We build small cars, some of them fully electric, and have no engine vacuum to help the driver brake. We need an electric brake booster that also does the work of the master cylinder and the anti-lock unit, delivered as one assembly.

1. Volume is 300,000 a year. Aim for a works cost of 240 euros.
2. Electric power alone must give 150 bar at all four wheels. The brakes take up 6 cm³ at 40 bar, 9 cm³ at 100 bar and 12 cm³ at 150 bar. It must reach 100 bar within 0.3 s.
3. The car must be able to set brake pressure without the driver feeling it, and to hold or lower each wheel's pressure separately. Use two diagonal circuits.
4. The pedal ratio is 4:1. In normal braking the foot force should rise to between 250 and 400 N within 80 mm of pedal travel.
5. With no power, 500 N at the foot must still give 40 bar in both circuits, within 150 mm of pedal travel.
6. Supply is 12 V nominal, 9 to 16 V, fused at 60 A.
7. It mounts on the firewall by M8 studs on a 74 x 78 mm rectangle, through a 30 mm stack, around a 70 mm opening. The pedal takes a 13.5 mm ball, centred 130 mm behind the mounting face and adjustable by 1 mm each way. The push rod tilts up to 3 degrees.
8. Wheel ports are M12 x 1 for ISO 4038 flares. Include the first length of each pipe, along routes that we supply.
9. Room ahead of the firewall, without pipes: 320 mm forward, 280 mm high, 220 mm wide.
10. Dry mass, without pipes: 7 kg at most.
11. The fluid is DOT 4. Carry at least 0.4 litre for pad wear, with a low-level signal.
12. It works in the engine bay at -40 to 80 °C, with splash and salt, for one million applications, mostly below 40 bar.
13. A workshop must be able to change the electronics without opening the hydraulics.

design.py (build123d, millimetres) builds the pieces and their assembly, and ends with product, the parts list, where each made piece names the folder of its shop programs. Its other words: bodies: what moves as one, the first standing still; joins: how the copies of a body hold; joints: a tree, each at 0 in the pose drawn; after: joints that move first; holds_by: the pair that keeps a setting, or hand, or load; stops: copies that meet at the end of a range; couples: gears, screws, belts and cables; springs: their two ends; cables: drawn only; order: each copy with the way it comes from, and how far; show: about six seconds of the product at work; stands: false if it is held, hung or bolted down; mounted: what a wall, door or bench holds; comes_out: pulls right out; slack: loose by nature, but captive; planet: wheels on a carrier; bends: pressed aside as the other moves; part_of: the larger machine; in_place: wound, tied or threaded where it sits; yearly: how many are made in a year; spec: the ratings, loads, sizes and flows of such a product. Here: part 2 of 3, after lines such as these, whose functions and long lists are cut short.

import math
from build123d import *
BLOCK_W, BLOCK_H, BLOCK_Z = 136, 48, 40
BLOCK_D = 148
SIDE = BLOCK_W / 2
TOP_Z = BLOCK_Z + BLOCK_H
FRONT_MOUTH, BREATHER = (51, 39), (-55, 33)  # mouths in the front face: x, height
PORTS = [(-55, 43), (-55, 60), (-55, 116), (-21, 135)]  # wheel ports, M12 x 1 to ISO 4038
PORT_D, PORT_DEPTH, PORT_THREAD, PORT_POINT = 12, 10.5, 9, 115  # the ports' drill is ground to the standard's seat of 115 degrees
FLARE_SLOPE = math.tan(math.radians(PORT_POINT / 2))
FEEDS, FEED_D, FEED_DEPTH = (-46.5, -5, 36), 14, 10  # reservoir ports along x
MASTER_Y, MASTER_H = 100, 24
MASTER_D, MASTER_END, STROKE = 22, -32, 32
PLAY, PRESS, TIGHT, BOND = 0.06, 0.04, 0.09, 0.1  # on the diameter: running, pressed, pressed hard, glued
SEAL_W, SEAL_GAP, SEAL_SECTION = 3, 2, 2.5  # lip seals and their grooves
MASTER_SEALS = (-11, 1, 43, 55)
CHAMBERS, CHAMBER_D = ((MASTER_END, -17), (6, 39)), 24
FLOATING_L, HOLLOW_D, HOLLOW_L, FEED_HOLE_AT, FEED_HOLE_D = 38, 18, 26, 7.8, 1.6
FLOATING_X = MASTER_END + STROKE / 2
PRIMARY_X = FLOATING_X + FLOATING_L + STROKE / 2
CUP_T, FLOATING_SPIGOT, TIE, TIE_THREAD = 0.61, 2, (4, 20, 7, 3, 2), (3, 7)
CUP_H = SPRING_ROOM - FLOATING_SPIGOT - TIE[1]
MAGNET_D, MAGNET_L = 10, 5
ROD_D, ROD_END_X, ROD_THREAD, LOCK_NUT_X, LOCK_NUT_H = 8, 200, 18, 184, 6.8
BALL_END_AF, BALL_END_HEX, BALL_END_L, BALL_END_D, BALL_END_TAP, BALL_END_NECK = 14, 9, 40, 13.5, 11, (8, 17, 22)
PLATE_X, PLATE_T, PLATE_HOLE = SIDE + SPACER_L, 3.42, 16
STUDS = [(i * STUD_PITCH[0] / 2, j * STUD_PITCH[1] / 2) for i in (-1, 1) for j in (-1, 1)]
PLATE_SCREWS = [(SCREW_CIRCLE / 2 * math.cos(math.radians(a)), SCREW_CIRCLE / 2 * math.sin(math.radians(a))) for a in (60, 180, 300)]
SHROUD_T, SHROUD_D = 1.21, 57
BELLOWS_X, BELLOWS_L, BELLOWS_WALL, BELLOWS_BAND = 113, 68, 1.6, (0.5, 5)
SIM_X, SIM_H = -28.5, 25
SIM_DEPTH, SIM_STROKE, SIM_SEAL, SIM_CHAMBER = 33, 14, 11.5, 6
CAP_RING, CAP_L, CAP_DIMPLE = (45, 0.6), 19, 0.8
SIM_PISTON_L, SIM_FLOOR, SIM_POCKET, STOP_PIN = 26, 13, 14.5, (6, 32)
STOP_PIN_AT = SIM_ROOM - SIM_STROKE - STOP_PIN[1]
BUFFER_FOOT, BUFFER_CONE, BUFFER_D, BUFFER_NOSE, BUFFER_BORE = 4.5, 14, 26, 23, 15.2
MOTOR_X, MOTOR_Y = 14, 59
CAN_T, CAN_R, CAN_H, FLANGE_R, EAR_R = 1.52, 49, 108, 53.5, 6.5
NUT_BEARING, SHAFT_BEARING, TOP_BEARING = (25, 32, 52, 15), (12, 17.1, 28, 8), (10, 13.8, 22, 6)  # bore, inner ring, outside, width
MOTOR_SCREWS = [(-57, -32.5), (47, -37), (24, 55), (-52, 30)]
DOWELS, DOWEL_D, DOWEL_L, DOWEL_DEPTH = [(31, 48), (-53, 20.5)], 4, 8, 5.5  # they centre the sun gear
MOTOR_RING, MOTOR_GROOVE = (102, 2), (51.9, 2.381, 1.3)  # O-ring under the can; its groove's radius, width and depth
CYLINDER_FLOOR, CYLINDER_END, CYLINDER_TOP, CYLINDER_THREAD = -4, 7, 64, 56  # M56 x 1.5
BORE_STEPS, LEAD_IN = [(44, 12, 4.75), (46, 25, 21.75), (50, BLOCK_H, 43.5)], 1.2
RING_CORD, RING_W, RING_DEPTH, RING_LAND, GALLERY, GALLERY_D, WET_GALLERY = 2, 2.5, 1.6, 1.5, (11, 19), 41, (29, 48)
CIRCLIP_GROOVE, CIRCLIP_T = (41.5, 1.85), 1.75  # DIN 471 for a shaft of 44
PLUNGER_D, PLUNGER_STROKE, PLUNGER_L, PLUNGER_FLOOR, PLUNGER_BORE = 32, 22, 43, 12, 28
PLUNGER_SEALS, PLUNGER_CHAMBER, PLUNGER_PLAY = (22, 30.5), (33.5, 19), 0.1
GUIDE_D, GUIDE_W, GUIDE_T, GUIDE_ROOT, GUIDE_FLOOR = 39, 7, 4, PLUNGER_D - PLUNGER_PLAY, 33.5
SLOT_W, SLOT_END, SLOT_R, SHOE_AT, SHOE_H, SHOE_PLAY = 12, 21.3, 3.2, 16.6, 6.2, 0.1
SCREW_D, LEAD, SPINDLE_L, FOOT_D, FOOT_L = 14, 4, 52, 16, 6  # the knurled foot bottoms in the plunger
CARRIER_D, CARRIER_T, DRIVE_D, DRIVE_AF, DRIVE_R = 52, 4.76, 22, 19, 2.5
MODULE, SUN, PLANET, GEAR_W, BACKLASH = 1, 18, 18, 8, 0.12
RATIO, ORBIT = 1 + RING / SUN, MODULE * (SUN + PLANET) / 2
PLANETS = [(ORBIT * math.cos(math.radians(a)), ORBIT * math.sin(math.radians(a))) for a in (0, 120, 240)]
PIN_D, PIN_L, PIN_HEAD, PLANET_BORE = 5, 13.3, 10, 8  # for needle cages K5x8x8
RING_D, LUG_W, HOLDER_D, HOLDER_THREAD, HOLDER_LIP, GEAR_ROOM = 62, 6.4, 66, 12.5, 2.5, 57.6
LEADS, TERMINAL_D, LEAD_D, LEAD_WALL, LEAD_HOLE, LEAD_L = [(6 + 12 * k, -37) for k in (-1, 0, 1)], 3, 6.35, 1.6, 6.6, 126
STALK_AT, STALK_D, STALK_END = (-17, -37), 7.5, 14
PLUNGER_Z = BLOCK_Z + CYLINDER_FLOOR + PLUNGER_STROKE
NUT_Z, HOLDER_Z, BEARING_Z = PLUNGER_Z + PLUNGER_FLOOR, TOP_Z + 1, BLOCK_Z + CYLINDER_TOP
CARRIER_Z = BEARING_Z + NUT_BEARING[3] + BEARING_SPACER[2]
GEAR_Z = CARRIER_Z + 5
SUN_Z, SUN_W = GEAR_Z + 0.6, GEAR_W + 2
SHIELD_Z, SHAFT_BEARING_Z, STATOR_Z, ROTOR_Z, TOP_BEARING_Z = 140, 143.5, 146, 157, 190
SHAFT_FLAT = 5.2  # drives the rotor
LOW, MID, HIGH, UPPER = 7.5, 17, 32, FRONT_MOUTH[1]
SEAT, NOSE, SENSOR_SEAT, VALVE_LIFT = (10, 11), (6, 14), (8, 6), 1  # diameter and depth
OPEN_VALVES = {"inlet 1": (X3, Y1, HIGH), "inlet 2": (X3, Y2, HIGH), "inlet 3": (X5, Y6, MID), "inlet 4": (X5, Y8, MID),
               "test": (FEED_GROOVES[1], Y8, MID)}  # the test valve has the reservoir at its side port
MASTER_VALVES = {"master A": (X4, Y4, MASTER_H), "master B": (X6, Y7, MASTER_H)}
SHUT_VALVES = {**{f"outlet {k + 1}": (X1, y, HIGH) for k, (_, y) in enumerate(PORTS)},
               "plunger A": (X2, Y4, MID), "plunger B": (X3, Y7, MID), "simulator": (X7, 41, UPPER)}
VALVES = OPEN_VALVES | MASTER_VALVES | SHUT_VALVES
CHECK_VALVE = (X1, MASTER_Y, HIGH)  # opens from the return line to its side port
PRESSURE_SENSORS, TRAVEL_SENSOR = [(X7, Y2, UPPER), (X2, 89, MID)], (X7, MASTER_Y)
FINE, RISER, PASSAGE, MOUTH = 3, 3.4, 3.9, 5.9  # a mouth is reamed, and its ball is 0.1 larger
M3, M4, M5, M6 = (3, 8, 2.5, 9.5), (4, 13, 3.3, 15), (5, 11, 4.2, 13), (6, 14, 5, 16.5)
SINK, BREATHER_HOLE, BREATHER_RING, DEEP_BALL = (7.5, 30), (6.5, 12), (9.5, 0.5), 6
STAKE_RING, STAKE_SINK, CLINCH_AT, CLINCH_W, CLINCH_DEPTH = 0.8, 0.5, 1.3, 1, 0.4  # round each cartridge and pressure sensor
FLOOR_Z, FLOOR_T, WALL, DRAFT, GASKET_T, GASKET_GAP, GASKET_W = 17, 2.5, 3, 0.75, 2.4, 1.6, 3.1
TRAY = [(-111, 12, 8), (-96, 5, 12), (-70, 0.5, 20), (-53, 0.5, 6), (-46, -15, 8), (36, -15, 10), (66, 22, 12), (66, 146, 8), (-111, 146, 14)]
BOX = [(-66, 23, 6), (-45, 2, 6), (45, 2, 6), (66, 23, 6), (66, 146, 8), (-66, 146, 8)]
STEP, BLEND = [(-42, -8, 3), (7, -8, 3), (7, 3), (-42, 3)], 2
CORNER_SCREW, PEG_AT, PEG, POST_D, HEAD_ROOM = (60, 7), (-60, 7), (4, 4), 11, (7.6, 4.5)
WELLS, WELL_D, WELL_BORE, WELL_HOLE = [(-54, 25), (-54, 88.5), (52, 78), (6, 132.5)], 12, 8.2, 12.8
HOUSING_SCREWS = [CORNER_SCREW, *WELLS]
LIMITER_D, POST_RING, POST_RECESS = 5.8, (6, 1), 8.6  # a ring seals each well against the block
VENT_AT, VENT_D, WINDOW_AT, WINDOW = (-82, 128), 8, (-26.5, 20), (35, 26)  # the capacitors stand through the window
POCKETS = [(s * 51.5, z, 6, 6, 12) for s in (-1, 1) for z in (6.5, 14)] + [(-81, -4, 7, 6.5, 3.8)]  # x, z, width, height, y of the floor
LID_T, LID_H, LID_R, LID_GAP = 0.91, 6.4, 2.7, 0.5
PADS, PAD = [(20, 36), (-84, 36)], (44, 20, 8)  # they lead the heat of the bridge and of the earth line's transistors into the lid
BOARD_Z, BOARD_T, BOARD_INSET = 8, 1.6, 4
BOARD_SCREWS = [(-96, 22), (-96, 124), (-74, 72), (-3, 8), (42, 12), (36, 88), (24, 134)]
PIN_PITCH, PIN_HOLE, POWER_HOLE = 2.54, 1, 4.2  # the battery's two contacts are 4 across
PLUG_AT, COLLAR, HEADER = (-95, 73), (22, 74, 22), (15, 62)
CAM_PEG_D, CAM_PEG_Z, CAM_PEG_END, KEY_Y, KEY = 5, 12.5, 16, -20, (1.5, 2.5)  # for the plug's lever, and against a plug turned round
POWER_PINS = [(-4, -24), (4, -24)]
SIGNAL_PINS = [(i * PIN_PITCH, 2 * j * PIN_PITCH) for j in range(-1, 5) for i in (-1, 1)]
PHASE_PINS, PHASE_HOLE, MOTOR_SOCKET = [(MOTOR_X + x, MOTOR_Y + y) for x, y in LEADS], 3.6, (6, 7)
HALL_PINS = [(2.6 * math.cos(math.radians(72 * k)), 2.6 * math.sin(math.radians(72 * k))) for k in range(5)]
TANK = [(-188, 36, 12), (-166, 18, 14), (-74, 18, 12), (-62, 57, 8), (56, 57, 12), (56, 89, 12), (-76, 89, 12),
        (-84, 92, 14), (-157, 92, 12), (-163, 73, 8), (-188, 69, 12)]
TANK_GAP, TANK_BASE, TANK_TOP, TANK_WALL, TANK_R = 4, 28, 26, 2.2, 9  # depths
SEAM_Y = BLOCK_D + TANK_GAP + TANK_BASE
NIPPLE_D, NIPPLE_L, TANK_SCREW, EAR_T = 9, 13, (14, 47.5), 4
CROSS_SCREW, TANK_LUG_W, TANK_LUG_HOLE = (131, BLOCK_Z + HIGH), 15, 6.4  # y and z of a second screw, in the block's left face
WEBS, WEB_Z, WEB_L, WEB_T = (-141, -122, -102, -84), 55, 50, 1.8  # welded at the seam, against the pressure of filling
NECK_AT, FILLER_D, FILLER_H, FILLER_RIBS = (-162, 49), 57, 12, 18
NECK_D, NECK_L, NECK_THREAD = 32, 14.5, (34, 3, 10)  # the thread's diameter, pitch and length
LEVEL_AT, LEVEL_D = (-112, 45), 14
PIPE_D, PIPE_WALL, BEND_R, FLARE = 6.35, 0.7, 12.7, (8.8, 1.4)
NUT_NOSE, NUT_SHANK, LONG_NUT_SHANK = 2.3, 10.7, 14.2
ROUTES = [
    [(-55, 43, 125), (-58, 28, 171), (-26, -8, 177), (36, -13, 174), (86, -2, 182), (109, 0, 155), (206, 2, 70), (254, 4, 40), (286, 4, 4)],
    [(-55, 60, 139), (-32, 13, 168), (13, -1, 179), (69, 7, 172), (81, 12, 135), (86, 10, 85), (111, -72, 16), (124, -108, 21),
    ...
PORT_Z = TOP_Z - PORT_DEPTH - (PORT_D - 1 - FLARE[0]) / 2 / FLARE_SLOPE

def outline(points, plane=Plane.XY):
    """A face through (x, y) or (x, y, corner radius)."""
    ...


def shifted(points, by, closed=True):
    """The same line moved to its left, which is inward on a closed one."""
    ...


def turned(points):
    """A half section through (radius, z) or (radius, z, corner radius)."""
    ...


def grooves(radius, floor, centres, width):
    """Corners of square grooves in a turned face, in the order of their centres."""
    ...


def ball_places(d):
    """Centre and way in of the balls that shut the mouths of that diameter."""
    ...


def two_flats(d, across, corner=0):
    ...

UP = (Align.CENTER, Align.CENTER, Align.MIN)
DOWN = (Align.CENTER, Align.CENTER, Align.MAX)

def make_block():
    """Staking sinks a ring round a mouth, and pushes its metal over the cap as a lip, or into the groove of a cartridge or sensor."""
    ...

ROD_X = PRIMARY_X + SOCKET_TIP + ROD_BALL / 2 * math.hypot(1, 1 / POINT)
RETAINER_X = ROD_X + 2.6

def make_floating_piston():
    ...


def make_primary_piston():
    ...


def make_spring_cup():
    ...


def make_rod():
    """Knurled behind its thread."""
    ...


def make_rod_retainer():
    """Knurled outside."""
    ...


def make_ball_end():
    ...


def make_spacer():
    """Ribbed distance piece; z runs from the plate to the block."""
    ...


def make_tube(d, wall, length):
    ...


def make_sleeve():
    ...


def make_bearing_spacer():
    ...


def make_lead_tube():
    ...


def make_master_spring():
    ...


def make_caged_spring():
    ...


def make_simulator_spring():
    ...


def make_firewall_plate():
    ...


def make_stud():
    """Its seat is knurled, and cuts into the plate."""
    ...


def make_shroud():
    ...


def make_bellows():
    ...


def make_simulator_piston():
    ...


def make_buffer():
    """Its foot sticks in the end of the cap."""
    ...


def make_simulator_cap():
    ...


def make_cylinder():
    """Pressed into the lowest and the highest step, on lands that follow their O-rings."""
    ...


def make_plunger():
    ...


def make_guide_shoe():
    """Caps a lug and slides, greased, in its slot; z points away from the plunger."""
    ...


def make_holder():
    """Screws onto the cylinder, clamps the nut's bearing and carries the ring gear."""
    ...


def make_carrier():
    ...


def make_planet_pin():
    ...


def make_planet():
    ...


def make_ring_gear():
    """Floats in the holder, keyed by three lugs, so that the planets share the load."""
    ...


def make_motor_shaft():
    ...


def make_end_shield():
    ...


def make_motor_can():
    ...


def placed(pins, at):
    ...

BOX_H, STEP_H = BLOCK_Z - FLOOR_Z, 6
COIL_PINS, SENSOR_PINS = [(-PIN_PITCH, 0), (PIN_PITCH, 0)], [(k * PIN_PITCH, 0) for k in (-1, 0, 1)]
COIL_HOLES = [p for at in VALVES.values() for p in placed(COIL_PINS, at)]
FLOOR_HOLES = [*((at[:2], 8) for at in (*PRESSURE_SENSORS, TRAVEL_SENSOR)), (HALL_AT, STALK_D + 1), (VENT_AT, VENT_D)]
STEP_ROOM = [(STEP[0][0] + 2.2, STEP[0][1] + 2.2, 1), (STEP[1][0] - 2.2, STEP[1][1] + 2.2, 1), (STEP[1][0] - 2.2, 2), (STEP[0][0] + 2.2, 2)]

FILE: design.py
def housing_pocket(x, z, width, height, floor):
    with BuildPart(mode=Mode.PRIVATE) as pocket:
        with BuildSketch(Plane.XZ.offset(1)), Locations((x, z)):
            Rectangle(width, height)
        extrude(amount=floor + 1, dir=(0, 1, 0), taper=1)
        extrude(outline(BOX), BOX_H, mode=Mode.SUBTRACT)
    return pocket.part

def make_housing():
    skirt, lip = FLOOR_Z - LID_H - BOND, FLOOR_Z - LID_R - 0.7
    with BuildPart() as housing:
        # board tray, with a lip inside the lid
        extrude(outline(TRAY), skirt, dir=(0, 0, -1), taper=DRAFT)
        extrude(outline(shifted(TRAY, LID_T + LID_GAP), Plane.XY.offset(-skirt)), skirt - lip)
        extrude(outline(shifted(TRAY, 2.6), Plane.XY.offset(-lip)), lip, taper=DRAFT, mode=Mode.SUBTRACT)
        extrude(outline(TRAY), FLOOR_T)
        fillet(housing.edges().group_by(Axis.Z)[-1], BLEND)
        # coil box, with its corner bosses and their webs
        extrude(outline(BOX), BOX_H - GASKET_GAP, taper=DRAFT)
        for s in (-1, 1):
            extrude(outline([(s * 46.5, 1.5), (s * 58, 1.5), (s * 58, 11), (s * 55, 14), (s * 46.5, 5.5)]), BOX_H - 4, taper=DRAFT)
        extrude(outline(shifted(BOX, WALL - 0.1), Plane.XY.offset(BOX_H)), BOX_H - FLOOR_T, dir=(0, 0, -1), taper=DRAFT, mode=Mode.SUBTRACT)
        with BuildSketch(Plane.YZ), Locations((BOX[1][1] + 0.1 - BLEND, FLOOR_T)):  # blend at the foot of the front wall
            Rectangle(BLEND, BLEND, align=Align.MIN)
            with Locations((0, BLEND)):
                Circle(BLEND, mode=Mode.SUBTRACT)
        extrude(amount=-STEP[0][0], both=True)
        step = extrude(outline(STEP), STEP_H, taper=2 * DRAFT, mode=Mode.PRIVATE)
        add(step.fillet(BLEND / 2, step.edges().group_by(Axis.Z)[-1].filter_by(lambda e: e.center().Y < 2)))
        extrude(outline(STEP_ROOM), STEP_H - 2.2, taper=2 * DRAFT, mode=Mode.SUBTRACT)
        with Locations(*HOUSING_SCREWS, PEG_AT):
            Cone(POST_D / 2 + 0.15, POST_D / 2 - 0.15, BOX_H, align=UP)
        with Locations(PEG_AT):
            Cone(POST_D / 2 - 2.1, POST_D / 2 - 2.4, BOX_H - FLOOR_T, align=UP, mode=Mode.SUBTRACT)
            with Locations((0, 0, BOX_H)):
                Cone(PEG[0] / 2, PEG[0] / 2 - 0.3, PEG[1], align=UP)
        with Locations(*HOUSING_SCREWS):
            Cone(LIMITER_D / 2, LIMITER_D / 2 + 0.22, BOX_H, align=UP, mode=Mode.SUBTRACT)
            Cone(HEAD_ROOM[0] / 2 + 0.1, HEAD_ROOM[0] / 2, HEAD_ROOM[1], align=UP, mode=Mode.SUBTRACT)
        with Locations(*WELLS):
            Cone(WELL_D / 2 - 0.2, WELL_D / 2, FLOOR_Z - LID_T, align=DOWN)
            Cone(WELL_BORE / 2, HEAD_ROOM[0] / 2 + 0.1, FLOOR_Z - LID_T, align=DOWN, mode=Mode.SUBTRACT)
            with Locations((0, 0, BOX_H)):
                Hole(POST_RECESS / 2, 0.8 * POST_RING[1])
        with Locations(*BOARD_SCREWS):
            Cone(3, 3.2, FLOOR_Z - BOARD_Z - BOARD_T, align=DOWN)
            with Locations((0, 0, 1)):
                Cylinder(1.2, FLOOR_Z, align=DOWN, mode=Mode.SUBTRACT)
        for at, d in FLOOR_HOLES:
            with Locations(at):
                Hole(d / 2, FLOOR_T)
        with BuildSketch(), Locations(WINDOW_AT):
            RectangleRounded(*WINDOW, 2)
        extrude(amount=FLOOR_T, mode=Mode.SUBTRACT)
        # funnels key each coil by its pins, and lead them and the motor's rods to the board
        for places, d in ((COIL_HOLES, PIN_HOLE), (PHASE_PINS, TERMINAL_D + 0.3)):
            with Locations(*places):
                Cone(d / 2, d / 2 + 1, FLOOR_T, align=UP, mode=Mode.SUBTRACT)
        # connector collar, with a peg on each side for the plug's lever, and a key
        with BuildSketch(Pos(PLUG_AT)):
            RectangleRounded(*COLLAR[:2], 3)
        extrude(amount=COLLAR[2], taper=DRAFT)
        with BuildSketch(Plane.YZ.offset(PLUG_AT[0])), Locations((PLUG_AT[1], CAM_PEG_Z)):
            Circle(CAM_PEG_D / 2)
            Rectangle(CAM_PEG_D / 2, CAM_PEG_D / 2, align=Align.MAX)
        extrude(amount=CAM_PEG_END, both=True)
        with BuildSketch(Pos(PLUG_AT)), Locations((-COLLAR[0] / 2, KEY_Y)):
            Rectangle(2 * KEY[0], KEY[1])
        extrude(amount=COLLAR[2], taper=DRAFT)
        with BuildSketch(Pos(*PLUG_AT, COLLAR[2])):
            RectangleRounded(COLLAR[0] - 4, COLLAR[1] - 4, 1.2)
        extrude(amount=COLLAR[2] - FLOOR_T, dir=(0, 0, -1), taper=DRAFT, mode=Mode.SUBTRACT)
        with Locations(PLUG_AT):
            Box(*HEADER, FLOOR_T, align=UP, mode=Mode.SUBTRACT)
        # harness clip frame and guard rib
        for span in (FLOOR_T, 2 - skirt):
            extrude(outline([(-86, 0.5), (-76, 0.5), (-76, 3), (-86, 4.5)]), abs(span), dir=(0, 0, span), taper=DRAFT)
        for span in (FLOOR_T, -skirt):
            extrude(outline([(-74.5, -2), (-72.7, -2), (-72.7, 2.5), (-74.5, 2.5)]), abs(span), dir=(0, 0, span), taper=DRAFT)
        add([housing_pocket(*sizes) for sizes in POCKETS], mode=Mode.SUBTRACT)
    return housing.part


def make_gasket():
    with BuildPart() as gasket:
        extrude(outline(BOX), GASKET_T)
        extrude(outline(shifted(BOX, GASKET_W)), GASKET_T, mode=Mode.SUBTRACT)
    return gasket.part

def lid_form(inset):
    """The lid filled solid, down to its outside (0) or its inside (LID_T)."""
    with BuildPart() as form:
        extrude(outline(shifted(TRAY, inset), Plane.XY.offset(inset)), LID_H - inset)
        fillet(form.edges().group_by(Axis.Z)[0], LID_R - inset)
    return form.part


def make_lid():
    with BuildPart() as lid:
        add(lid_form(0))
        add(lid_form(LID_T), mode=Mode.SUBTRACT)
        with Locations(*WELLS):
            Hole(WELL_BORE / 2)
    return lid.part


BOARD = shifted(TRAY, BOARD_INSET)


def make_board():
    holes = ((COIL_HOLES + placed(SIGNAL_PINS, PLUG_AT), PIN_HOLE), (placed(POWER_PINS, PLUG_AT), POWER_HOLE), (PHASE_PINS, PHASE_HOLE),
             (BOARD_SCREWS, 3.2), (WELLS, WELL_HOLE))
    with BuildPart() as board:
        with BuildSketch():
            add(outline(BOARD))
            for spots, d in holes:
                with Locations(*spots):
                    Circle(d / 2, mode=Mode.SUBTRACT)
        extrude(amount=BOARD_T)
    return board.part


def tank_form(depth, wall, way):
    """One half of the reservoir filled solid, from its seam along +z or -z."""
    with BuildPart() as form:
        extrude(outline(shifted(TANK, wall)), depth - wall, dir=(0, 0, way), taper=1.5)
        fillet(form.edges().group_by(Axis.Z)[-1 if way > 0 else 0], TANK_R - wall)
    return form.part

def tank_webs(depth, way):
    """They stop short of the side walls, so that the fluid passes."""
    with BuildPart(mode=Mode.PRIVATE) as webs:
        with BuildSketch(Plane.XY.offset(way * depth)), Locations(*[(x, WEB_Z) for x in WEBS]):
            Rectangle(WEB_T + 0.4, WEB_L)
        extrude(amount=depth, dir=(0, 0, -way), taper=DRAFT)
    return webs.part


NIPPLES = [(x, BLOCK_Z + HIGH) for x in FEEDS]


def make_reservoir_base():
    """z runs from the seam toward the block."""
    reach = TANK_BASE + TANK_GAP
    with BuildPart() as base:
        with BuildSketch(Plane.XY.offset(TANK_BASE)):  # baffles keep fluid over each outlet
            with Locations(*[((a[0] + b[0]) / 2, 73) for a, b in zip(NIPPLES, NIPPLES[1:])]):
                Rectangle(WEB_T, 32)
        baffles = extrude(amount=20, dir=(0, 0, -1), taper=DRAFT, mode=Mode.PRIVATE)
        add(tank_form(TANK_BASE, 0, 1))
        with BuildSketch(), Locations((TANK_SCREW[0], TANK_SCREW[1] + 7)):  # web of the screw's ear
            Rectangle(TANK_WALL, 9)
        extrude(amount=TANK_BASE - TANK_R, taper=DRAFT)
        add(tank_form(TANK_BASE, TANK_WALL, 1) - baffles - tank_webs(TANK_BASE, 1), mode=Mode.SUBTRACT)
        with Locations(*[(x, y, TANK_BASE) for x, y in NIPPLES]):
            Cone(NIPPLE_D / 2 + 0.1, NIPPLE_D / 2 - 0.1, NIPPLE_L, align=UP)
            with Locations((0, 0, -TANK_WALL)):
                Cone(2.8, 2.5, NIPPLE_L + TANK_WALL, align=UP, mode=Mode.SUBTRACT)
        with Locations(TANK_SCREW):
            with Locations((0, 6)):
                Box(12, 10, FLOOR_T, align=UP)
            Cone(8, 7.4, reach, align=UP)
            Cone(5.9, 5.3, reach - EAR_T, align=UP, mode=Mode.SUBTRACT)
            Hole(6.6 / 2)
        with BuildSketch(Plane.XY.offset(TANK_BASE)), Locations((-SIDE - EAR_T / 2, CROSS_SCREW[1])):  # lug for the cross screw
            Rectangle(EAR_T, TANK_LUG_W)
        extrude(amount=SEAM_Y - TANK_BASE - CROSS_SCREW[0] + TANK_LUG_W / 2, taper=DRAFT)
        with Locations(Plane.YZ.offset(-SIDE) * Pos(CROSS_SCREW[1], SEAM_Y - CROSS_SCREW[0])):
            Hole(TANK_LUG_HOLE / 2, EAR_T)
        with Locations(LEVEL_AT):
            Hole(LEVEL_D / 2)
    return base.part


def make_reservoir_top():
    r, crest, end, root = NECK_D / 2, NECK_THREAD[0] / 2, -NECK_L, NECK_THREAD[2] - NECK_L
    neck = turned([(r - TANK_WALL, 1), (r + 0.1, 1), (r, root + 1), (crest, root), (crest, end + 1), (r, end), (r - TANK_WALL - 0.2, end)])
    with BuildPart() as top:
        add(tank_form(TANK_TOP, 0, -1))
        add(tank_form(TANK_TOP, TANK_WALL, -1) - tank_webs(TANK_TOP, -1), mode=Mode.SUBTRACT)
        with Locations((*NECK_AT, -TANK_TOP)):
            Hole(r - TANK_WALL, TANK_WALL + 1)
            add(Solid.revolve(neck.face(), 360, Axis.Z))
    return top.part


def make_filler_cap():
    """Its hub screws onto the neck; z = 0 lies on the vented liner."""
    r, bore = FILLER_D / 2, NECK_THREAD[0] / 2
    with BuildPart() as cap:
        revolve(turned([(bore, 0), (bore + 2.2, 0), (bore + 2, FILLER_H), (bore, FILLER_H)]))
        revolve(turned([(0.75, -2), (r - 0.3, -2, 2), (r, FILLER_H), (r - 1.8, FILLER_H), (r - 2.1, 0), (0.75, 0)]))
        with PolarLocations(r - 0.4, FILLER_RIBS):
            Cone(0.9, 1.1, FILLER_H, align=UP)
    return cap.part


def make_grommet():
    r, bore = FEED_D / 2 + 0.25, NIPPLE_D / 2 - 0.25
    with BuildPart() as grommet:
        revolve(turned([(bore, -TANK_GAP), (9, -TANK_GAP, 0.8), (9, 0), (r, 0), (r, 7), (r - 1, 8.5), (bore, 8.5)]))
    return grommet.part


def route(k):
    """Corners of pipe k, from the rim of its flare."""
    return [Vector(p) - Vector(*PORTS[k], PORT_Z) for p in [(*PORTS[k], PORT_Z), *ROUTES[k]]]


def bent_tube(corners):
    with BuildPart() as tube:
        with BuildLine() as line:
            FilletPolyline(*corners, radius=BEND_R)
        with BuildSketch(Plane(corners[0])):
            Circle(PIPE_D / 2)
            Circle(PIPE_D / 2 - PIPE_WALL, mode=Mode.SUBTRACT)
        sweep(path=line.wire())
    return tube.part


def make_pipe(k):
    bore, rim = PIPE_D / 2 - PIPE_WALL, FLARE[0] / 2
    with BuildPart() as pipe:
        add(bent_tube(route(k)))
        revolve(turned([(bore, (bore - rim) / FLARE_SLOPE), (rim, 0), (rim, FLARE[1]), (bore, FLARE[1])]))
    return pipe.part


# Bought parts

def make_round(points):
    with BuildPart() as part:
        revolve(turned(points))
    return part.part


def make_ball(d):
    with BuildPart() as ball:
        Sphere(d / 2)
    return ball.part


def make_o_ring(bore, cord):
    with BuildPart() as ring:
        Torus((bore + cord) / 2, cord / 2)
    return ring.part


def make_lip_seal(d):
    """U-section; the lips open toward -z."""
    inner, outer = d / 2 - (SEAL_SECTION - SEAL_GAP) / 2, d / 2 + (SEAL_SECTION + SEAL_GAP) / 2
    return make_round([(inner, -1.3), (inner + 0.7, -1.3), (d / 2 + 1, 0), (outer - 0.7, -1.3), (outer, -1.3), (outer - 0.25, 1.4), (inner + 0.25, 1.4)])


def make_rings(bore, split, outside, width):
    return make_tube(split, (split - bore) / 2, width), make_tube(outside, (outside - split) / 2, width)


def make_screw(d, length, head, height, key, stub=None):
    """A socket screw; a shoulder screw has the diameter and length of its thread as stub."""
    with BuildPart() as screw:
        Cylinder(d / 2, length, align=DOWN)
        if stub:
            Cylinder(stub[0] / 2, length + stub[1], align=DOWN)
        Cylinder(head / 2, height, align=UP)
        with BuildSketch(Plane.XY.offset(height)):
            RegularPolygon(key / 2, 6, major_radius=False)
        extrude(amount=-height / 2, mode=Mode.SUBTRACT)
    return screw.part


def make_motor_screw():
    with BuildPart() as screw:
        revolve(turned([(0, -10), (2.5, -10), (2.5, 0), (5.2, 0), (5.2, 1), (3.7, 2), (3.5, 6), (0, 6)]))
        with Locations((0, 0, 2)), PolarLocations(3.9, 6):
            Cylinder(1.3, 5, align=UP, mode=Mode.SUBTRACT)
    return screw.part


def make_nut(across, height, bore, thread=0):
    """A hexagon nut; a tube nut has its thread below the hexagon."""
    with BuildPart() as nut:
        with BuildSketch(Plane.XY.offset(thread)):
            RegularPolygon(across / 2, 6, major_radius=False)
        extrude(amount=height)
        revolve(turned([(across / 2, thread + height), (across, thread + height), (across, thread + height - across / 4)]), mode=Mode.SUBTRACT)
        if thread:
            revolve(turned([(0, 0), (5.25, 0), (5.25, NUT_NOSE), (PORT_D / 2, NUT_NOSE), (PORT_D / 2, thread), (0, thread)]))
        Hole(bore / 2)
    return nut.part


def collar(seat, length):
    """The grooved collar of a cartridge or sensor, tight in its seat."""
    r = (seat + PRESS) / 2
    return [(r, 0), *grooves(r, r - CLINCH_DEPTH, [CLINCH_AT], CLINCH_W), (r, length)]


NOSE_END = NOSE[1] - 0.5
VALVE_FOOT = [*collar(SEAT[0], 4), (3.1, 4), (3.1, SEAT[1]), ((NOSE[0] + PRESS) / 2, SEAT[1]), ((NOSE[0] + PRESS) / 2, NOSE_END)]
TAPPET = [(0, -14), (1.95, -14), (1.95, 4), (1.3, 4), (1.3, 10.5), (0, 10.5)]
PIN_REACH, CONTACT_REACH = BLOCK_Z - BOARD_Z + 1.5, BLOCK_Z - BOARD_Z - BOARD_T


def make_valve():
    with BuildPart() as valve:
        revolve(turned([(0, -18), (3.5, -18), (3.5, 0), *VALVE_FOOT, (0.8, NOSE_END), (0.8, TAPPET[-1][1]), (2, TAPPET[-1][1]),
                        (2, TAPPET[0][1] - VALVE_LIFT), (0, TAPPET[0][1] - VALVE_LIFT)]))
        with Locations((0, 0, LOW)):
            Cylinder(1.25, SEAT[0], rotation=(0, 90, 0), mode=Mode.SUBTRACT)
    return valve.part


def make_pinned(points, pins, reach):
    """A coil with its pins through the board, or a sensor with its spring contacts on it."""
    with BuildPart() as unit:
        revolve(turned(points))
        with Locations(*[(x, y, -reach) for x, y in pins]):
            Cylinder(0.4, reach + points[0][1], align=UP)
    return unit.part


def make_sensor(body, foot):
    return make_pinned([(0, -20), (body / 2, -20), (body / 2, 0), *foot, (0, foot[-1][1])], SENSOR_PINS, CONTACT_REACH)


def make_dowel(d, length):
    return make_round([(0, 0), (0.4 * d, 0), (d / 2, 0.1 * d), (d / 2, length - 0.1 * d), (0.4 * d, length), (0, length)])


def make_circlip():
    with BuildPart() as clip:
        with BuildSketch():
            with Locations((0, 0.8)):
                Circle(CIRCLIP_GROOVE[0] / 2 + 3.8)
            Circle(CIRCLIP_GROOVE[0] / 2, mode=Mode.SUBTRACT)
            Rectangle(4, CIRCLIP_GROOVE[0], align=(Align.CENTER, Align.MAX), mode=Mode.SUBTRACT)
        extrude(amount=CIRCLIP_T)
    return clip.part


def make_stator():
    with BuildPart() as stator:
        revolve(turned([(29, 0, 3), (45, 0, 3), (45, 9), (CAN_R - BOND / 2, 9), (CAN_R - BOND / 2, 35), (45, 35), (45, 41, 3),
                        (29, 41, 3), (29, 35), (27, 35), (27, 9), (29, 9)]))
        for places, d, end in ((LEADS, TERMINAL_D, BLOCK_Z - PIN_REACH), ([STALK_AT], STALK_D, STALK_END),
                               (placed(HALL_PINS, STALK_AT), 0.8, BLOCK_Z - CONTACT_REACH)):
            with Locations(*[(x, y, 3) for x, y in places]):
                Cylinder(d / 2, STATOR_Z + 3 - end, align=DOWN)
    return stator.part


def make_rotor():
    with BuildPart() as rotor:
        Cylinder(26.5, 24, align=UP)
        with BuildSketch():
            Circle(SHAFT_BEARING[0] / 2 + 0.025)
            split(bisect_by=Plane.YZ.offset(SHAFT_FLAT + 0.02), keep=Keep.BOTTOM)
        extrude(amount=24, mode=Mode.SUBTRACT)
    return rotor.part


def make_ball_nut():
    """Its shoulder stops short of the carrier, which so clamps the bearing's split inner ring through the spacer."""
    seat, end = BEARING_Z - NUT_Z, CARRIER_Z - NUT_Z - 0.5
    with BuildPart() as nut:
        revolve(turned([(0, 0), (13.5, 0), (13.5, seat - 2.5), (15.5, seat - 2.5), (15.5, seat), (NUT_BEARING[0] / 2 + 0.005, seat),
                        (NUT_BEARING[0] / 2 + 0.005, end), (0, end)]))
        extrude(Pos(0, 0, end) * two_flats(DRIVE_D + TIGHT, DRIVE_AF + TIGHT, DRIVE_R), CARRIER_T)
        Hole(SCREW_D / 2)
    return nut.part


def make_header():
    with BuildPart() as header:
        Box(HEADER[0] - 0.3, HEADER[1] - 0.3, FLOOR_T, align=UP)
        with Locations((0, 0, FLOOR_T)):
            Box(HEADER[0] + 1.5, HEADER[1] + 3, 2, align=UP)
        for pins, d in ((POWER_PINS, POWER_HOLE), (SIGNAL_PINS, PIN_HOLE)):
            with Locations(*[(x, y, BOX_H - PIN_REACH) for x, y in pins]):
                Cylinder(d / 2 - 0.1, 26, align=UP)
    return header.part


PLUG_W, PLUG_L, PLUG_H = COLLAR[0] + 5, COLLAR[1] + 6, 32
PIVOT_Z, PIVOT_D, LEVER_X, LEVER_T, LEVER_SWING, CAM_R = 22, 6, 13.8, 2.5, 40, 18
SEAL_Y, SEAL_H, BUNDLE_D, BUNDLE_L = -31, 2.5, 17, 28
WIRE_OUT = Plane((0, -33, 62), x_dir=(0.7, 0.2, 0), z_dir=(0.2, -0.7, 0.7))


def make_plug():
    with BuildPart() as plug:
        with BuildSketch():
            RectangleRounded(PLUG_W, PLUG_L, 2)
        extrude(amount=PLUG_H - 5)
        with Locations((0, 0, PLUG_H - 5)):
            Box(PLUG_W + 2, PLUG_L + 1, 5, align=UP)
        extrude(outline([(-PLUG_W / 2, -36), (PLUG_W / 2, -36), (19, -24), (19, 24), (-19, 24), (-19, -24)], Plane.XY.offset(2)), PLUG_H - 7)
        with BuildSketch():
            RectangleRounded(COLLAR[0] + 0.5, COLLAR[1] + 0.5, 3)
            with Locations((-COLLAR[0] / 2, KEY_Y)):
                Rectangle(2 * KEY[0] + 0.5, KEY[1] + 0.5)
        extrude(amount=COLLAR[2] - FLOOR_T + 0.5, mode=Mode.SUBTRACT)
        Box(2 * CAM_PEG_END + 0.6, CAM_PEG_D + 0.6, CAM_PEG_Z + 0.5, align=UP, mode=Mode.SUBTRACT)  # channels for the pegs
        with Locations(*[(s * (LEVER_X + LEVER_T / 2), 0, PIVOT_Z) for s in (-1, 1)]):  # slots and pivots for the lever
            with Locations((0, -2.5, 0)):
                Box(LEVER_T + 0.4, 43, 2 * CAM_R + 2, mode=Mode.SUBTRACT)
            Cylinder(PIVOT_D / 2, LEVER_T + 0.4, rotation=(0, 90, 0))
        with Locations((0, 0, 7)):  # contact carrier
            Box(HEADER[0] + 1, HEADER[1] + 4, COLLAR[2] - 7, align=UP)
        for pins, d in ((POWER_PINS, POWER_HOLE), (SIGNAL_PINS, PIN_HOLE)):
            with Locations(*pins):
                Hole(d / 2 - 0.1, 14)
        for x, z, w, h in ((0, 15, 5, 3), (-11.5, PLUG_H - 2.5, 3.5, 3.5), (11.5, PLUG_H - 2.5, 3.5, 3.5), (0, PLUG_H - 3, 9, 2)):
            with Locations((x, -PLUG_L / 2, z)):
                Box(w, 6.4, h, mode=Mode.SUBTRACT)
        with Locations(*[(x, SEAL_Y, PLUG_H) for x, _ in POWER_PINS]):  # wire seals
            Cylinder(3.9, SEAL_H, align=UP)
    return plug.part


def make_plug_cover():
    with BuildPart() as cover:
        extrude(outline([(-36, 0), (36, 0), (36, 18, 12), (-20, 42), (-36, 42)], Plane.YZ), 13, both=True)
        extrude(outline([(-37, 0), (33, 0), (33, 16, 10), (-14, 37), (-14, 43), (-37, 43)], Plane.YZ), 10.5, both=True, mode=Mode.SUBTRACT)
        with Locations(*[(s * 13, -33, z) for s in (-1, 1) for z in (33, 40.5)]):
            Box(3, 6, 2)
    return cover.part


def make_plug_seal():
    with BuildPart() as seal:
        with BuildSketch():
            RectangleRounded(COLLAR[0] - 3.7, COLLAR[1] - 3.7, 1.3)
            Rectangle(HEADER[0] + 1, HEADER[1] + 4, mode=Mode.SUBTRACT)
        extrude(amount=4)
    return seal.part


def make_plug_lever():
    """Drawn shut, about its pivot. A ramp in each cheek catches the collar's peg, draws the plug home and ends in a round that holds it."""
    orbit, track = PIVOT_Z + FLOOR_T - CAM_PEG_Z, CAM_PEG_D + 0.5
    mouth = [(orbit + track / 2, -10), (CAM_R + 0.5, -29), (CAM_R + 1, -LEVER_SWING - 11), (orbit, -LEVER_SWING - 15), (orbit, -10)]
    with BuildPart() as lever:
        with BuildSketch(Plane.YZ):
            add(outline([(-14, 5), (4, 5), (38, 29, 4), (34, 41, 4), (-8, 27, 20)]))
            Circle(CAM_R)
            Circle(PIVOT_D / 2 + 0.1, mode=Mode.SUBTRACT)
            SlotArc(Edge.make_circle(orbit, start_angle=270 - LEVER_SWING, end_angle=270), track, mode=Mode.SUBTRACT)
            add(outline([tuple(Vector(0, -r).rotate(Axis.Z, a))[:2] for r, a in mouth]), mode=Mode.SUBTRACT)
        extrude(amount=LEVER_X + LEVER_T, both=True)
        extrude(outline([(-20, -20), (45, -20), (45, 35), (28, 35), (28, 50), (-20, 50)], Plane.YZ), LEVER_X, both=True, mode=Mode.SUBTRACT)
    return lever.part


def make_harness():
    with BuildPart() as harness:
        with Locations(WIRE_OUT):
            Cylinder(BUNDLE_D / 2, BUNDLE_L, align=UP)
            with Locations((0, 0, 7)):  # cable tie
                Cylinder(BUNDLE_D / 2 + 0.8, 3, align=UP)
        with Locations((0, WIRE_OUT.origin.Y + 4, WIRE_OUT.origin.Z + 1)):
            Box(21, 12, 2.5)
    return harness.part


def make_cores():
    with BuildPart() as cores:
        with BuildSketch(WIRE_OUT.offset(BUNDLE_L)):
            Circle(2.9)
            with PolarLocations(5, 7):
                Circle(2.4)
        extrude(amount=1.5)
    return cores.part


def make_power_lead(x):
    """From its seal in the plug up into the bundle."""
    start, end = Vector(x, SEAL_Y, PLUG_H + SEAL_H), WIRE_OUT.from_local_coords((0.7 * x, -3, 0))
    with BuildPart() as lead:
        with BuildLine() as line:
            Spline(start, end, tangents=[(0, 0, 1), WIRE_OUT.z_dir])
        with BuildSketch(Plane(start)):
            Circle(2.5)
        sweep(path=line.wire())
    return lead.part


def make_label(length, flag, width, lean):
    with BuildPart() as label:
        Cylinder(PIPE_D / 2 + 0.25, length, align=UP)
        extrude(outline([(0, length - width), (PIPE_D / 2 + flag, length - width + flag / 2), (PIPE_D / 2 + flag, length + lean), (0, length)],
                        Plane.XZ), 0.2, both=True)
        Hole(PIPE_D / 2 + 0.02)
    return label.part


def on_pipe(k, leg, along, toward):
    """A place on a straight of pipe k, with x toward the given side."""
    start, end = Vector(ROUTES[k][leg]), Vector(ROUTES[k][leg + 1])
    way = (end - start).normalized()
    return Location(Plane(start + way * along, Vector(toward) - way * way.dot(Vector(toward)), way))


def master(x):
    return Location(Plane((x, MASTER_Y, BLOCK_Z + MASTER_H), (0, 1, 0), (1, 0, 0)))


def simulator(y):
    return Location(Plane((SIM_X, y, BLOCK_Z + SIM_H), (1, 0, 0), (0, -1, 0)))


def motor(z):
    return Pos(MOTOR_X, MOTOR_Y, z)


def tank(x, z, y):
    return Location(Plane((x, y, z), (1, 0, 0), (0, -1, 0)))


def under(at, drop=0):
    return Pos(at[0], at[1], BLOCK_Z - drop)


FLIP = Rot(180, 0, 0)
CAP_Y = SEAM_Y + TANK_TOP + NECK_L + GASKET_GAP
PLUG_Z = FLOOR_Z + FLOOR_T
LEVEL_Y = SEAM_Y - TANK_BASE - 8
SEAT_Z = PORT_Z + FLARE[1]

if __name__ == "__main__":
    balls = {d: make_ball(d + 0.1) for d in (RISER, PASSAGE, MOUTH)}
    valve, tappet = make_valve(), make_round(TAPPET)
    coil = make_pinned([(0, PLUG_Z - BLOCK_Z), (7.5, PLUG_Z - BLOCK_Z), (7.5, -0.2), (4.3, -0.2), (3.75, -1.2), (3.75, -18.3), (0, -18.3)],
                       COIL_PINS, PIN_REACH)
    pressure_sensor = make_sensor(6.5, collar(SENSOR_SEAT[0], SENSOR_SEAT[1] - 0.5))
    travel_sensor = make_sensor(10, [((SENSOR_SEAT[0] - BOND) / 2, z) for z in (0, SENSOR_SEAT[1] - 0.5)])
    lip_seal, plunger_seal = make_lip_seal(MASTER_D), make_lip_seal(PLUNGER_D)

    rings = [motor(BLOCK_Z + z) * make_o_ring(d - 2 * RING_DEPTH - 0.3, RING_CORD) for d, _, z in BORE_STEPS]
    shoe, lead_tube, post_ring = make_guide_shoe(), make_lead_tube(), make_o_ring(*POST_RING)
    needles = make_tube(PLANET_BORE - 0.02, (PLANET_BORE - PIN_D) / 2 - 0.025, GEAR_W)
    socket = make_tube(MOTOR_SOCKET[0], (MOTOR_SOCKET[0] - TERMINAL_D) / 2, MOTOR_SOCKET[1])
    tank_screw = make_screw(6, EAR_T, 10, 4.5, 3, (5, 9.5))
    sleeve, stud, grommet = make_sleeve(), make_stud(), make_grommet()
    limiter = make_tube(LIMITER_D, 0.65, BOX_H - HEAD_ROOM[1])
    dowel = make_dowel(DOWEL_D, DOWEL_L)

    planet, planet_pin = make_planet(), make_planet_pin()
    nut_bearing, shaft_bearing, top_bearing = (make_rings(*sizes) for sizes in (NUT_BEARING, SHAFT_BEARING, TOP_BEARING))
    plate_screw, housing_screw, motor_screw = make_screw(6, 40, 10, 6, 5), make_screw(4, 30, 7, 4, 3), make_motor_screw()
    board_screw = make_round([(0, -9.5), (0.3, -9.5), (1.45, -7.2), (1.45, 0), (2.75, 0), (2.75, 2.4, 1), (0, 2.4)])
    tube_nut = make_nut(12, 6, PIPE_D + 0.2, NUT_SHANK)
    assembly = Compound(children=[
        Pos(0, 0, BLOCK_Z) * make_block(),  # Block-1
        *[Pos(0, 0, BLOCK_Z) * Pos(at) * balls[RISER] for at, _ in ball_places(RISER)],  # Small ball
        *[Pos(0, 0, BLOCK_Z) * Pos(at) * balls[PASSAGE] for at, _ in ball_places(PASSAGE)],  # Middle ball
        *[Pos(0, 0, BLOCK_Z) * Pos(at) * balls[MOUTH] for at, _ in ball_places(MOUTH)],  # Large ball
        tank(BREATHER[0], BLOCK_Z + BREATHER[1], 5.5) * make_screw(3, 0.5, BREATHER_HOLE[0] + TIGHT, 4, 3),  # Breather-1
        *[under(at) * valve for at in OPEN_VALVES.values()],  # Open valve
        *[under(at, VALVE_LIFT) * tappet for at in OPEN_VALVES.values()],  # Open tappet
        *[under(at) * valve for at in MASTER_VALVES.values()],  # Master valve
        *[under(at, VALVE_LIFT) * tappet for at in MASTER_VALVES.values()],  # Master tappet
        *[under(at) * valve for at in SHUT_VALVES.values()],  # Shut valve
        *[under(at) * tappet for at in SHUT_VALVES.values()],  # Shut tappet
        under(CHECK_VALVE) * make_round([(0, 0), *VALVE_FOOT, (0, NOSE_END)]),  # Check valve-1
        *[under(at) * coil for at in VALVES.values()],  # Coil
        *[under(at) * pressure_sensor for at in PRESSURE_SENSORS],  # Pressure sensor
        under(TRAVEL_SENSOR) * travel_sensor,  # Travel sensor-1
        *[master(x) * (FLIP if k == 1 else Pos()) * lip_seal for k, x in enumerate(MASTER_SEALS)],  # Lip seal
        simulator(SIM_SEAL) * lip_seal,  # Lip seal
        master(MASTER_END) * make_master_spring(),  # Master spring-1
        master(FLOATING_X) * make_floating_piston(),  # Floating piston-1
        master(FLOATING_X + FLOATING_L) * make_caged_spring(),  # Caged spring-1
        master(PRIMARY_X + HOLLOW_L) * FLIP * make_spring_cup(),  # Spring cup-1
        master(PRIMARY_X + HOLLOW_L - CUP_H) * make_screw(*TIE, TIE_THREAD),  # Tie screw-1
        master(PRIMARY_X) * make_primary_piston(),  # Primary piston-1
        master(PRIMARY_X + HOLLOW_L) * make_round([(0, 0), (MAGNET_D / 2, 0), (MAGNET_D / 2, MAGNET_L), (0, MAGNET_L)]),  # Magnet-1
        master(ROD_X) * make_rod(),  # Rod-1
        master(RETAINER_X) * make_rod_retainer(),  # Rod retainer-1
        master(LOCK_NUT_X) * make_nut(13, LOCK_NUT_H, ROD_D),  # Lock nut-1
        master(LOCK_NUT_X + LOCK_NUT_H) * make_ball_end(),  # Ball end-1
        master(PLATE_X) * FLIP * make_spacer(),  # Spacer-1
        *[master(SIDE) * Pos(at) * sleeve for at in PLATE_SCREWS],  # Sleeve
        master(PLATE_X) * make_firewall_plate(),  # Firewall plate-1
        *[master(PLATE_X) * Pos(at) * stud for at in STUDS],  # Stud
        master(PLATE_X + PLATE_T) * make_shroud(),  # Shroud-1
        *[master(PLATE_X + PLATE_T + SHROUD_T) * Pos(at) * plate_screw for at in PLATE_SCREWS],  # Plate screw
        master(BELLOWS_X) * make_bellows(),  # Bellows-1
        simulator(SIM_DEPTH) * make_simulator_piston(),  # Simulator piston-1
        simulator(SIM_DEPTH - SIM_FLOOR) * make_simulator_spring(),  # Simulator spring-1
        simulator(SIM_DEPTH - STOP_PIN_AT) * make_dowel(*STOP_PIN),  # Stop pin-1
        simulator(BUFFER_FOOT - CAP_L) * FLIP * make_buffer(),  # Buffer-1
        simulator(0) * make_simulator_cap(),  # Simulator cap-1
        motor(BLOCK_Z) * make_cylinder(),  # Cylinder-1
        rings[0],  # Cylinder ring-1
        rings[1],  # Middle ring-1
        rings[2],  # Upper ring-1
        motor(BLOCK_Z - CIRCLIP_GROOVE[1]) * make_circlip(),  # Circlip-1
        *[motor(BLOCK_Z + z) * plunger_seal for z in PLUNGER_SEALS],  # Plunger seal
        motor(PLUNGER_Z) * make_plunger(),  # Plunger-1
        *[motor(PLUNGER_Z + PLUNGER_L - GUIDE_T / 2) * Rot(0, 0, a) * Location(Plane.YZ.offset(SHOE_AT)) * shoe for a in (0, 120, 240)],  # Guide shoe
        motor(NUT_Z) * make_round([(0, -FOOT_L), (FOOT_D / 2 - 0.3, -FOOT_L), ((FOOT_D + PRESS) / 2, 0.6 - FOOT_L), ((FOOT_D + PRESS) / 2, 0),
                                   (SCREW_D / 2, 0), (SCREW_D / 2, SPINDLE_L), (0, SPINDLE_L)]),  # Spindle-1
        motor(NUT_Z) * make_ball_nut(),  # Ball nut-1
        motor(BEARING_Z) * nut_bearing[0],  # Nut bearing inner-1
        motor(BEARING_Z) * nut_bearing[1],  # Nut bearing outer-1
        motor(BEARING_Z + NUT_BEARING[3]) * make_bearing_spacer(),  # Bearing spacer-1
        motor(HOLDER_Z) * make_holder(),  # Holder-1
        motor(CARRIER_Z) * make_carrier(),  # Carrier-1
        *[motor(CARRIER_Z) * Pos(at) * planet_pin for at in PLANETS],  # Planet pin
        *[motor(GEAR_Z) * Pos(at) * Rot(0, 0, 180 / PLANET) * planet for at in PLANETS],  # Planet
        *[motor(GEAR_Z) * Pos(at) * needles for at in PLANETS],  # Needle cage
        motor(GEAR_Z) * make_ring_gear(),  # Ring gear-1
        motor(SUN_Z) * make_motor_shaft(),  # Motor shaft-1
        motor(SHAFT_BEARING_Z) * shaft_bearing[0],  # Shaft bearing inner-1
        motor(SHAFT_BEARING_Z) * shaft_bearing[1],  # Shaft bearing outer-1
        motor(TOP_BEARING_Z) * top_bearing[0],  # Top bearing inner-1
        motor(TOP_BEARING_Z) * top_bearing[1],  # Top bearing outer-1
        motor(SHIELD_Z) * make_end_shield(),  # End shield-1
        motor(ROTOR_Z) * make_rotor(),  # Rotor-1
        motor(STATOR_Z) * make_stator(),  # Stator-1
        motor(TOP_Z) * make_motor_can(),  # Motor can-1
        motor(TOP_Z - 0.5) * make_o_ring(*MOTOR_RING),  # Motor ring-1
        *[motor(TOP_Z - DOWEL_DEPTH) * Pos(at) * dowel for at in DOWELS],  # Dowel
        *[motor(TOP_Z + CAN_T) * Pos(at) * motor_screw for at in MOTOR_SCREWS],  # Motor screw
        *[motor(PLUG_Z) * Pos(at) * lead_tube for at in LEADS],  # Lead tube
        Pos(0, 0, FLOOR_Z) * make_housing(),  # Housing-1
        Pos(0, 0, BLOCK_Z - GASKET_GAP) * make_gasket(),  # Gasket-1
        *[Pos(x, y, FLOOR_Z + HEAD_ROOM[1]) * FLIP * housing_screw for x, y in HOUSING_SCREWS],  # Housing screw
        *[Pos(x, y, FLOOR_Z + HEAD_ROOM[1]) * limiter for x, y in HOUSING_SCREWS],  # Limiter
        *[under(at, 0.4 * POST_RING[1]) * post_ring for at in WELLS],  # Post ring
        Pos(*VENT_AT, PLUG_Z) * make_round([(0, -FLOOR_T), ((VENT_D - BOND) / 2, -FLOOR_T), ((VENT_D - BOND) / 2, 0), (6, 0), (6, 3.5, 1), (0, 3.5)]),  # Vent-1
        Pos(*PLUG_AT, FLOOR_Z) * make_header(),  # Header-1
        Pos(0, 0, BOARD_Z) * make_board(),  # Board-1
        *[Pos(x, y, BOARD_Z + BOARD_T) * socket for x, y in PHASE_PINS],  # Motor socket
        *[Pos(x, y, BOARD_Z) * FLIP * board_screw for x, y in BOARD_SCREWS],  # Board screw
        *[Pos(x, y, (LID_T + BOARD_Z) / 2) * Box(*PAD) for x, y in PADS],  # Thermal pad
        Pos(0, 0, 0) * make_lid(),  # Lid-1
        Pos(*PLUG_AT, PLUG_Z) * make_plug(),  # Plug-1
        Pos(*PLUG_AT, PLUG_Z + PLUG_H) * make_plug_cover(),  # Plug cover-1
        Pos(*PLUG_AT, PLUG_Z + PIVOT_Z) * make_plug_lever(),  # Plug lever-1
        Pos(*PLUG_AT, FLOOR_Z + COLLAR[2] - 4.5) * make_plug_seal(),  # Plug seal-1
        Pos(*PLUG_AT, PLUG_Z) * make_harness(),  # Harness-1
        Pos(*PLUG_AT, PLUG_Z) * make_cores(),  # Harness cores-1
        Pos(*PLUG_AT, PLUG_Z) * make_power_lead(POWER_PINS[0][0]),  # Earth lead-1
        Pos(*PLUG_AT, PLUG_Z) * make_power_lead(POWER_PINS[1][0]),  # Battery lead-1
        *[tank(x, z, BLOCK_D) * grommet for x, z in NIPPLES],  # Grommet
        tank(0, 0, SEAM_Y) * make_reservoir_base(),  # Reservoir base-1
        tank(0, 0, SEAM_Y) * make_reservoir_top(),  # Reservoir top-1
        tank(*TANK_SCREW, BLOCK_D + EAR_T) * FLIP * tank_screw,  # Reservoir screw-1
        Pos(-SIDE - EAR_T, *CROSS_SCREW) * Rot(0, -90, 0) * tank_screw,  # Reservoir screw-2
        tank(*NECK_AT, CAP_Y) * make_filler_cap(),  # Filler cap-1
        tank(*NECK_AT, CAP_Y - GASKET_GAP / 2) * Cylinder(NECK_D / 2 + 0.5, GASKET_T),  # Cap liner-1
        tank(*LEVEL_AT, LEVEL_Y) * make_round([(0, -40), (6, -40), (LEVEL_D / 2, -14), (LEVEL_D / 2, -8), (10, -8), (10, 0), (0, 0)]),  # Level switch-1
        Pos(*PORTS[0], PORT_Z) * make_pipe(0),  # Front left pipe-1
        Pos(*PORTS[1], PORT_Z) * make_pipe(1),  # Rear right pipe-1
        Pos(*PORTS[2], PORT_Z) * make_pipe(2),  # Front right pipe-1
        Pos(*PORTS[3], PORT_Z) * make_pipe(3),  # Rear left pipe-1
        Pos(*PORTS[0], SEAT_Z) * make_nut(12, 7, PIPE_D + 0.2, LONG_NUT_SHANK),  # Long tube nut-1
        *[Pos(x, y, SEAT_Z) * tube_nut for x, y in PORTS[1:]],  # Tube nut
        on_pipe(0, 0, 20, (-1, 0, 0)) * make_label(19, 5, 19, -3),  # Orange label-1
        on_pipe(1, 0, 14, (0.5, -0.3, -0.8)) * make_label(42, 15, 26, 15),  # White label-1
    ])


def copies(name, count):
    return [f"{name}-{k + 1}" for k in range(count)]


def made(name, material, finish, **more):
    return {name: {"folder": name.lower().replace(" ", "_"), "material": material, "finish": finish, **more}}


def bought(names, what, finish="steel", material="steel", **more):
    return {name: {"bought": what, "finish": finish, "material": material, **more} for name in names.split(", ")}


def thread(male, d, pitch, start, end, at=(0, 0)):
    return {"male": male, "d": d, "pitch": pitch, "from": [*at, start], "to": [*at, end]}


def put(names, way, travel, **more):
    return {"put": names if isinstance(names, list) else [names], "from": way, "travel": travel, **more}


def point(place):
    return list(place.position)


def flow(start, end, valve, open_at):
    return {"of": "brake fluid", "bar": BAR, "in": list(start), "out": list(end), "bore": 1,
            "open": {f"{valve} valve": open_at}, "shut": {f"{valve} valve": open_at + VALVE_LIFT}}


BAR = 150
# 0.8 cm3 a turn: with 55 A from the battery, the 9 cm3 of a full stop at 100 bar take 0.2 s
MOTOR = "frameless brushless motor 12 V 500 W, 3 N m peak, 5000 rpm, with terminal rods and Hall sensors on spring contacts"
HARNESS = "sealed harness plug with lever, cover and lead"
ALU, SHEET, EPDM = "aluminium 6061-T6", "steel DC01", "rubber EPDM"
PIPES = ["Front left pipe", "Rear right pipe", "Front right pipe", "Rear left pipe"]
TUBE_NUTS = ["Long tube nut-1", *copies("Tube nut", 3)]
BALLS = {f"{name} ball-{k + 1}": -way for name, d in (("Small", RISER), ("Middle", PASSAGE), ("Large", MOUTH))
         for k, (_, way) in enumerate(ball_places(d))}
TAPPETS = [(label, f"{kind} valve-{k + 1}", f"{kind} tappet-{k + 1}", at, -VALVE_LIFT if kind == "Shut" else 0)
           for kind, group in (("Open", OPEN_VALVES), ("Master", MASTER_VALVES), ("Shut", SHUT_VALVES)) for k, (label, at) in enumerate(group.items())]
SENSORS = [*copies("Pressure sensor", 2), "Travel sensor-1"]
COILS = copies("Coil", len(VALVES))

IN_CHAMBER = [(end - 4, MASTER_Y, BLOCK_Z + MASTER_H + 10) for _, end in CHAMBERS]
TURNS = 360 * RATIO * PLUNGER_STROKE / LEAD
RIGHT, LEFT, FRONT, BACK, ABOVE, BELOW = [1, 0, 0], [-1, 0, 0], [0, -1, 0], [0, 1, 0], [0, 0, 1], [0, 0, -1]
PLUG = ["Plug-1", "Plug cover-1", "Plug seal-1", "Harness-1", "Harness cores-1", "Earth lead-1", "Battery lead-1"]
SHOES, SOCKETS = copies("Guide shoe", 3), copies("Motor socket", 3)

product = {
    "name": "Electric brake booster",
    "yearly": 300000,
    "part_of": "car",
    "stands": False,
    "mounted": copies("Stud", 4),

    "pieces": {
        **made("Block", ALU, "aluminium", set=True),
        **made("Floating piston", ALU, "aluminium",
               threads=[thread(False, M3[0], 0.5, FLOATING_L + FLOATING_SPIGOT, FLOATING_L + FLOATING_SPIGOT - M3[1])]),
        **made("Primary piston", ALU, "aluminium"),
        **made("Master spring", "spring steel", "steel"),
        **made("Caged spring", "spring steel", "steel"),
        **made("Spring cup", "stainless steel 304", "steel"),
        **made("Rod", "bolt steel 23MnB4", "zinc steel", threads=[thread(True, ROD_D, 1.25, ROD_END_X - ROD_X - ROD_THREAD, ROD_END_X - ROD_X)]),
        **made("Rod retainer", "free-cutting steel 11SMnPb30", "zinc steel"),
        **made("Ball end", "bolt steel 23MnB4", "zinc steel", threads=[thread(False, ROD_D, 1.25, 0, BALL_END_TAP)]),
        **made("Spacer", "PA6-GF30", "black plastic"),
        **made("Sleeve", "mild steel S235", "zinc steel"),
        **made("Firewall plate", "structural steel S355", "zinc steel"),
        **made("Stud", "bolt steel 23MnB4", "blackened steel"),
        **made("Shroud", SHEET, "black paint"),
        **made("Bellows", EPDM, "black rubber"),
        **made("Simulator piston", ALU, "aluminium"),
        **made("Simulator spring", "spring steel", "steel"),
        **made("Buffer", EPDM, "black rubber"),
        **made("Simulator cap", SHEET, "zinc steel"),
        **made("Cylinder", ALU, "aluminium", threads=[thread(True, CYLINDER_THREAD, 1.5, BLOCK_H, CYLINDER_TOP)]),
        **made("Plunger", ALU, "aluminium"),
        **made("Guide shoe", "PA6-GF30", "black plastic"),
        **made("Bearing spacer", "mild steel S235", "steel"),
        **made("Holder", ALU, "aluminium", threads=[thread(False, CYLINDER_THREAD, 1.5, 0, HOLDER_THREAD)]),
        **made("Carrier", "mild steel S235", "steel"),
        **made("Planet pin", "case-hardening steel 16MnCr5", "steel"),
        **made("Planet", "case-hardening steel 16MnCr5", "steel"),
        **made("Ring gear", "PA6-GF30", "black plastic"),
        **made("Motor shaft", "case-hardening steel 16MnCr5", "steel"),
        **made("End shield", SHEET, "zinc steel"),
        **made("Motor can", SHEET, "zinc steel"),
        **made("Lead tube", "PA6", "black plastic"),
        **made("Housing", "PBT-GF30", "black plastic"),
        **made("Gasket", "foam", "black rubber"),  # closed-cell EPDM, self-adhesive on the housing's side
        **made("Board", "FR4", "green"),
        **made("Lid", "aluminium 5052-H32", "aluminium"),
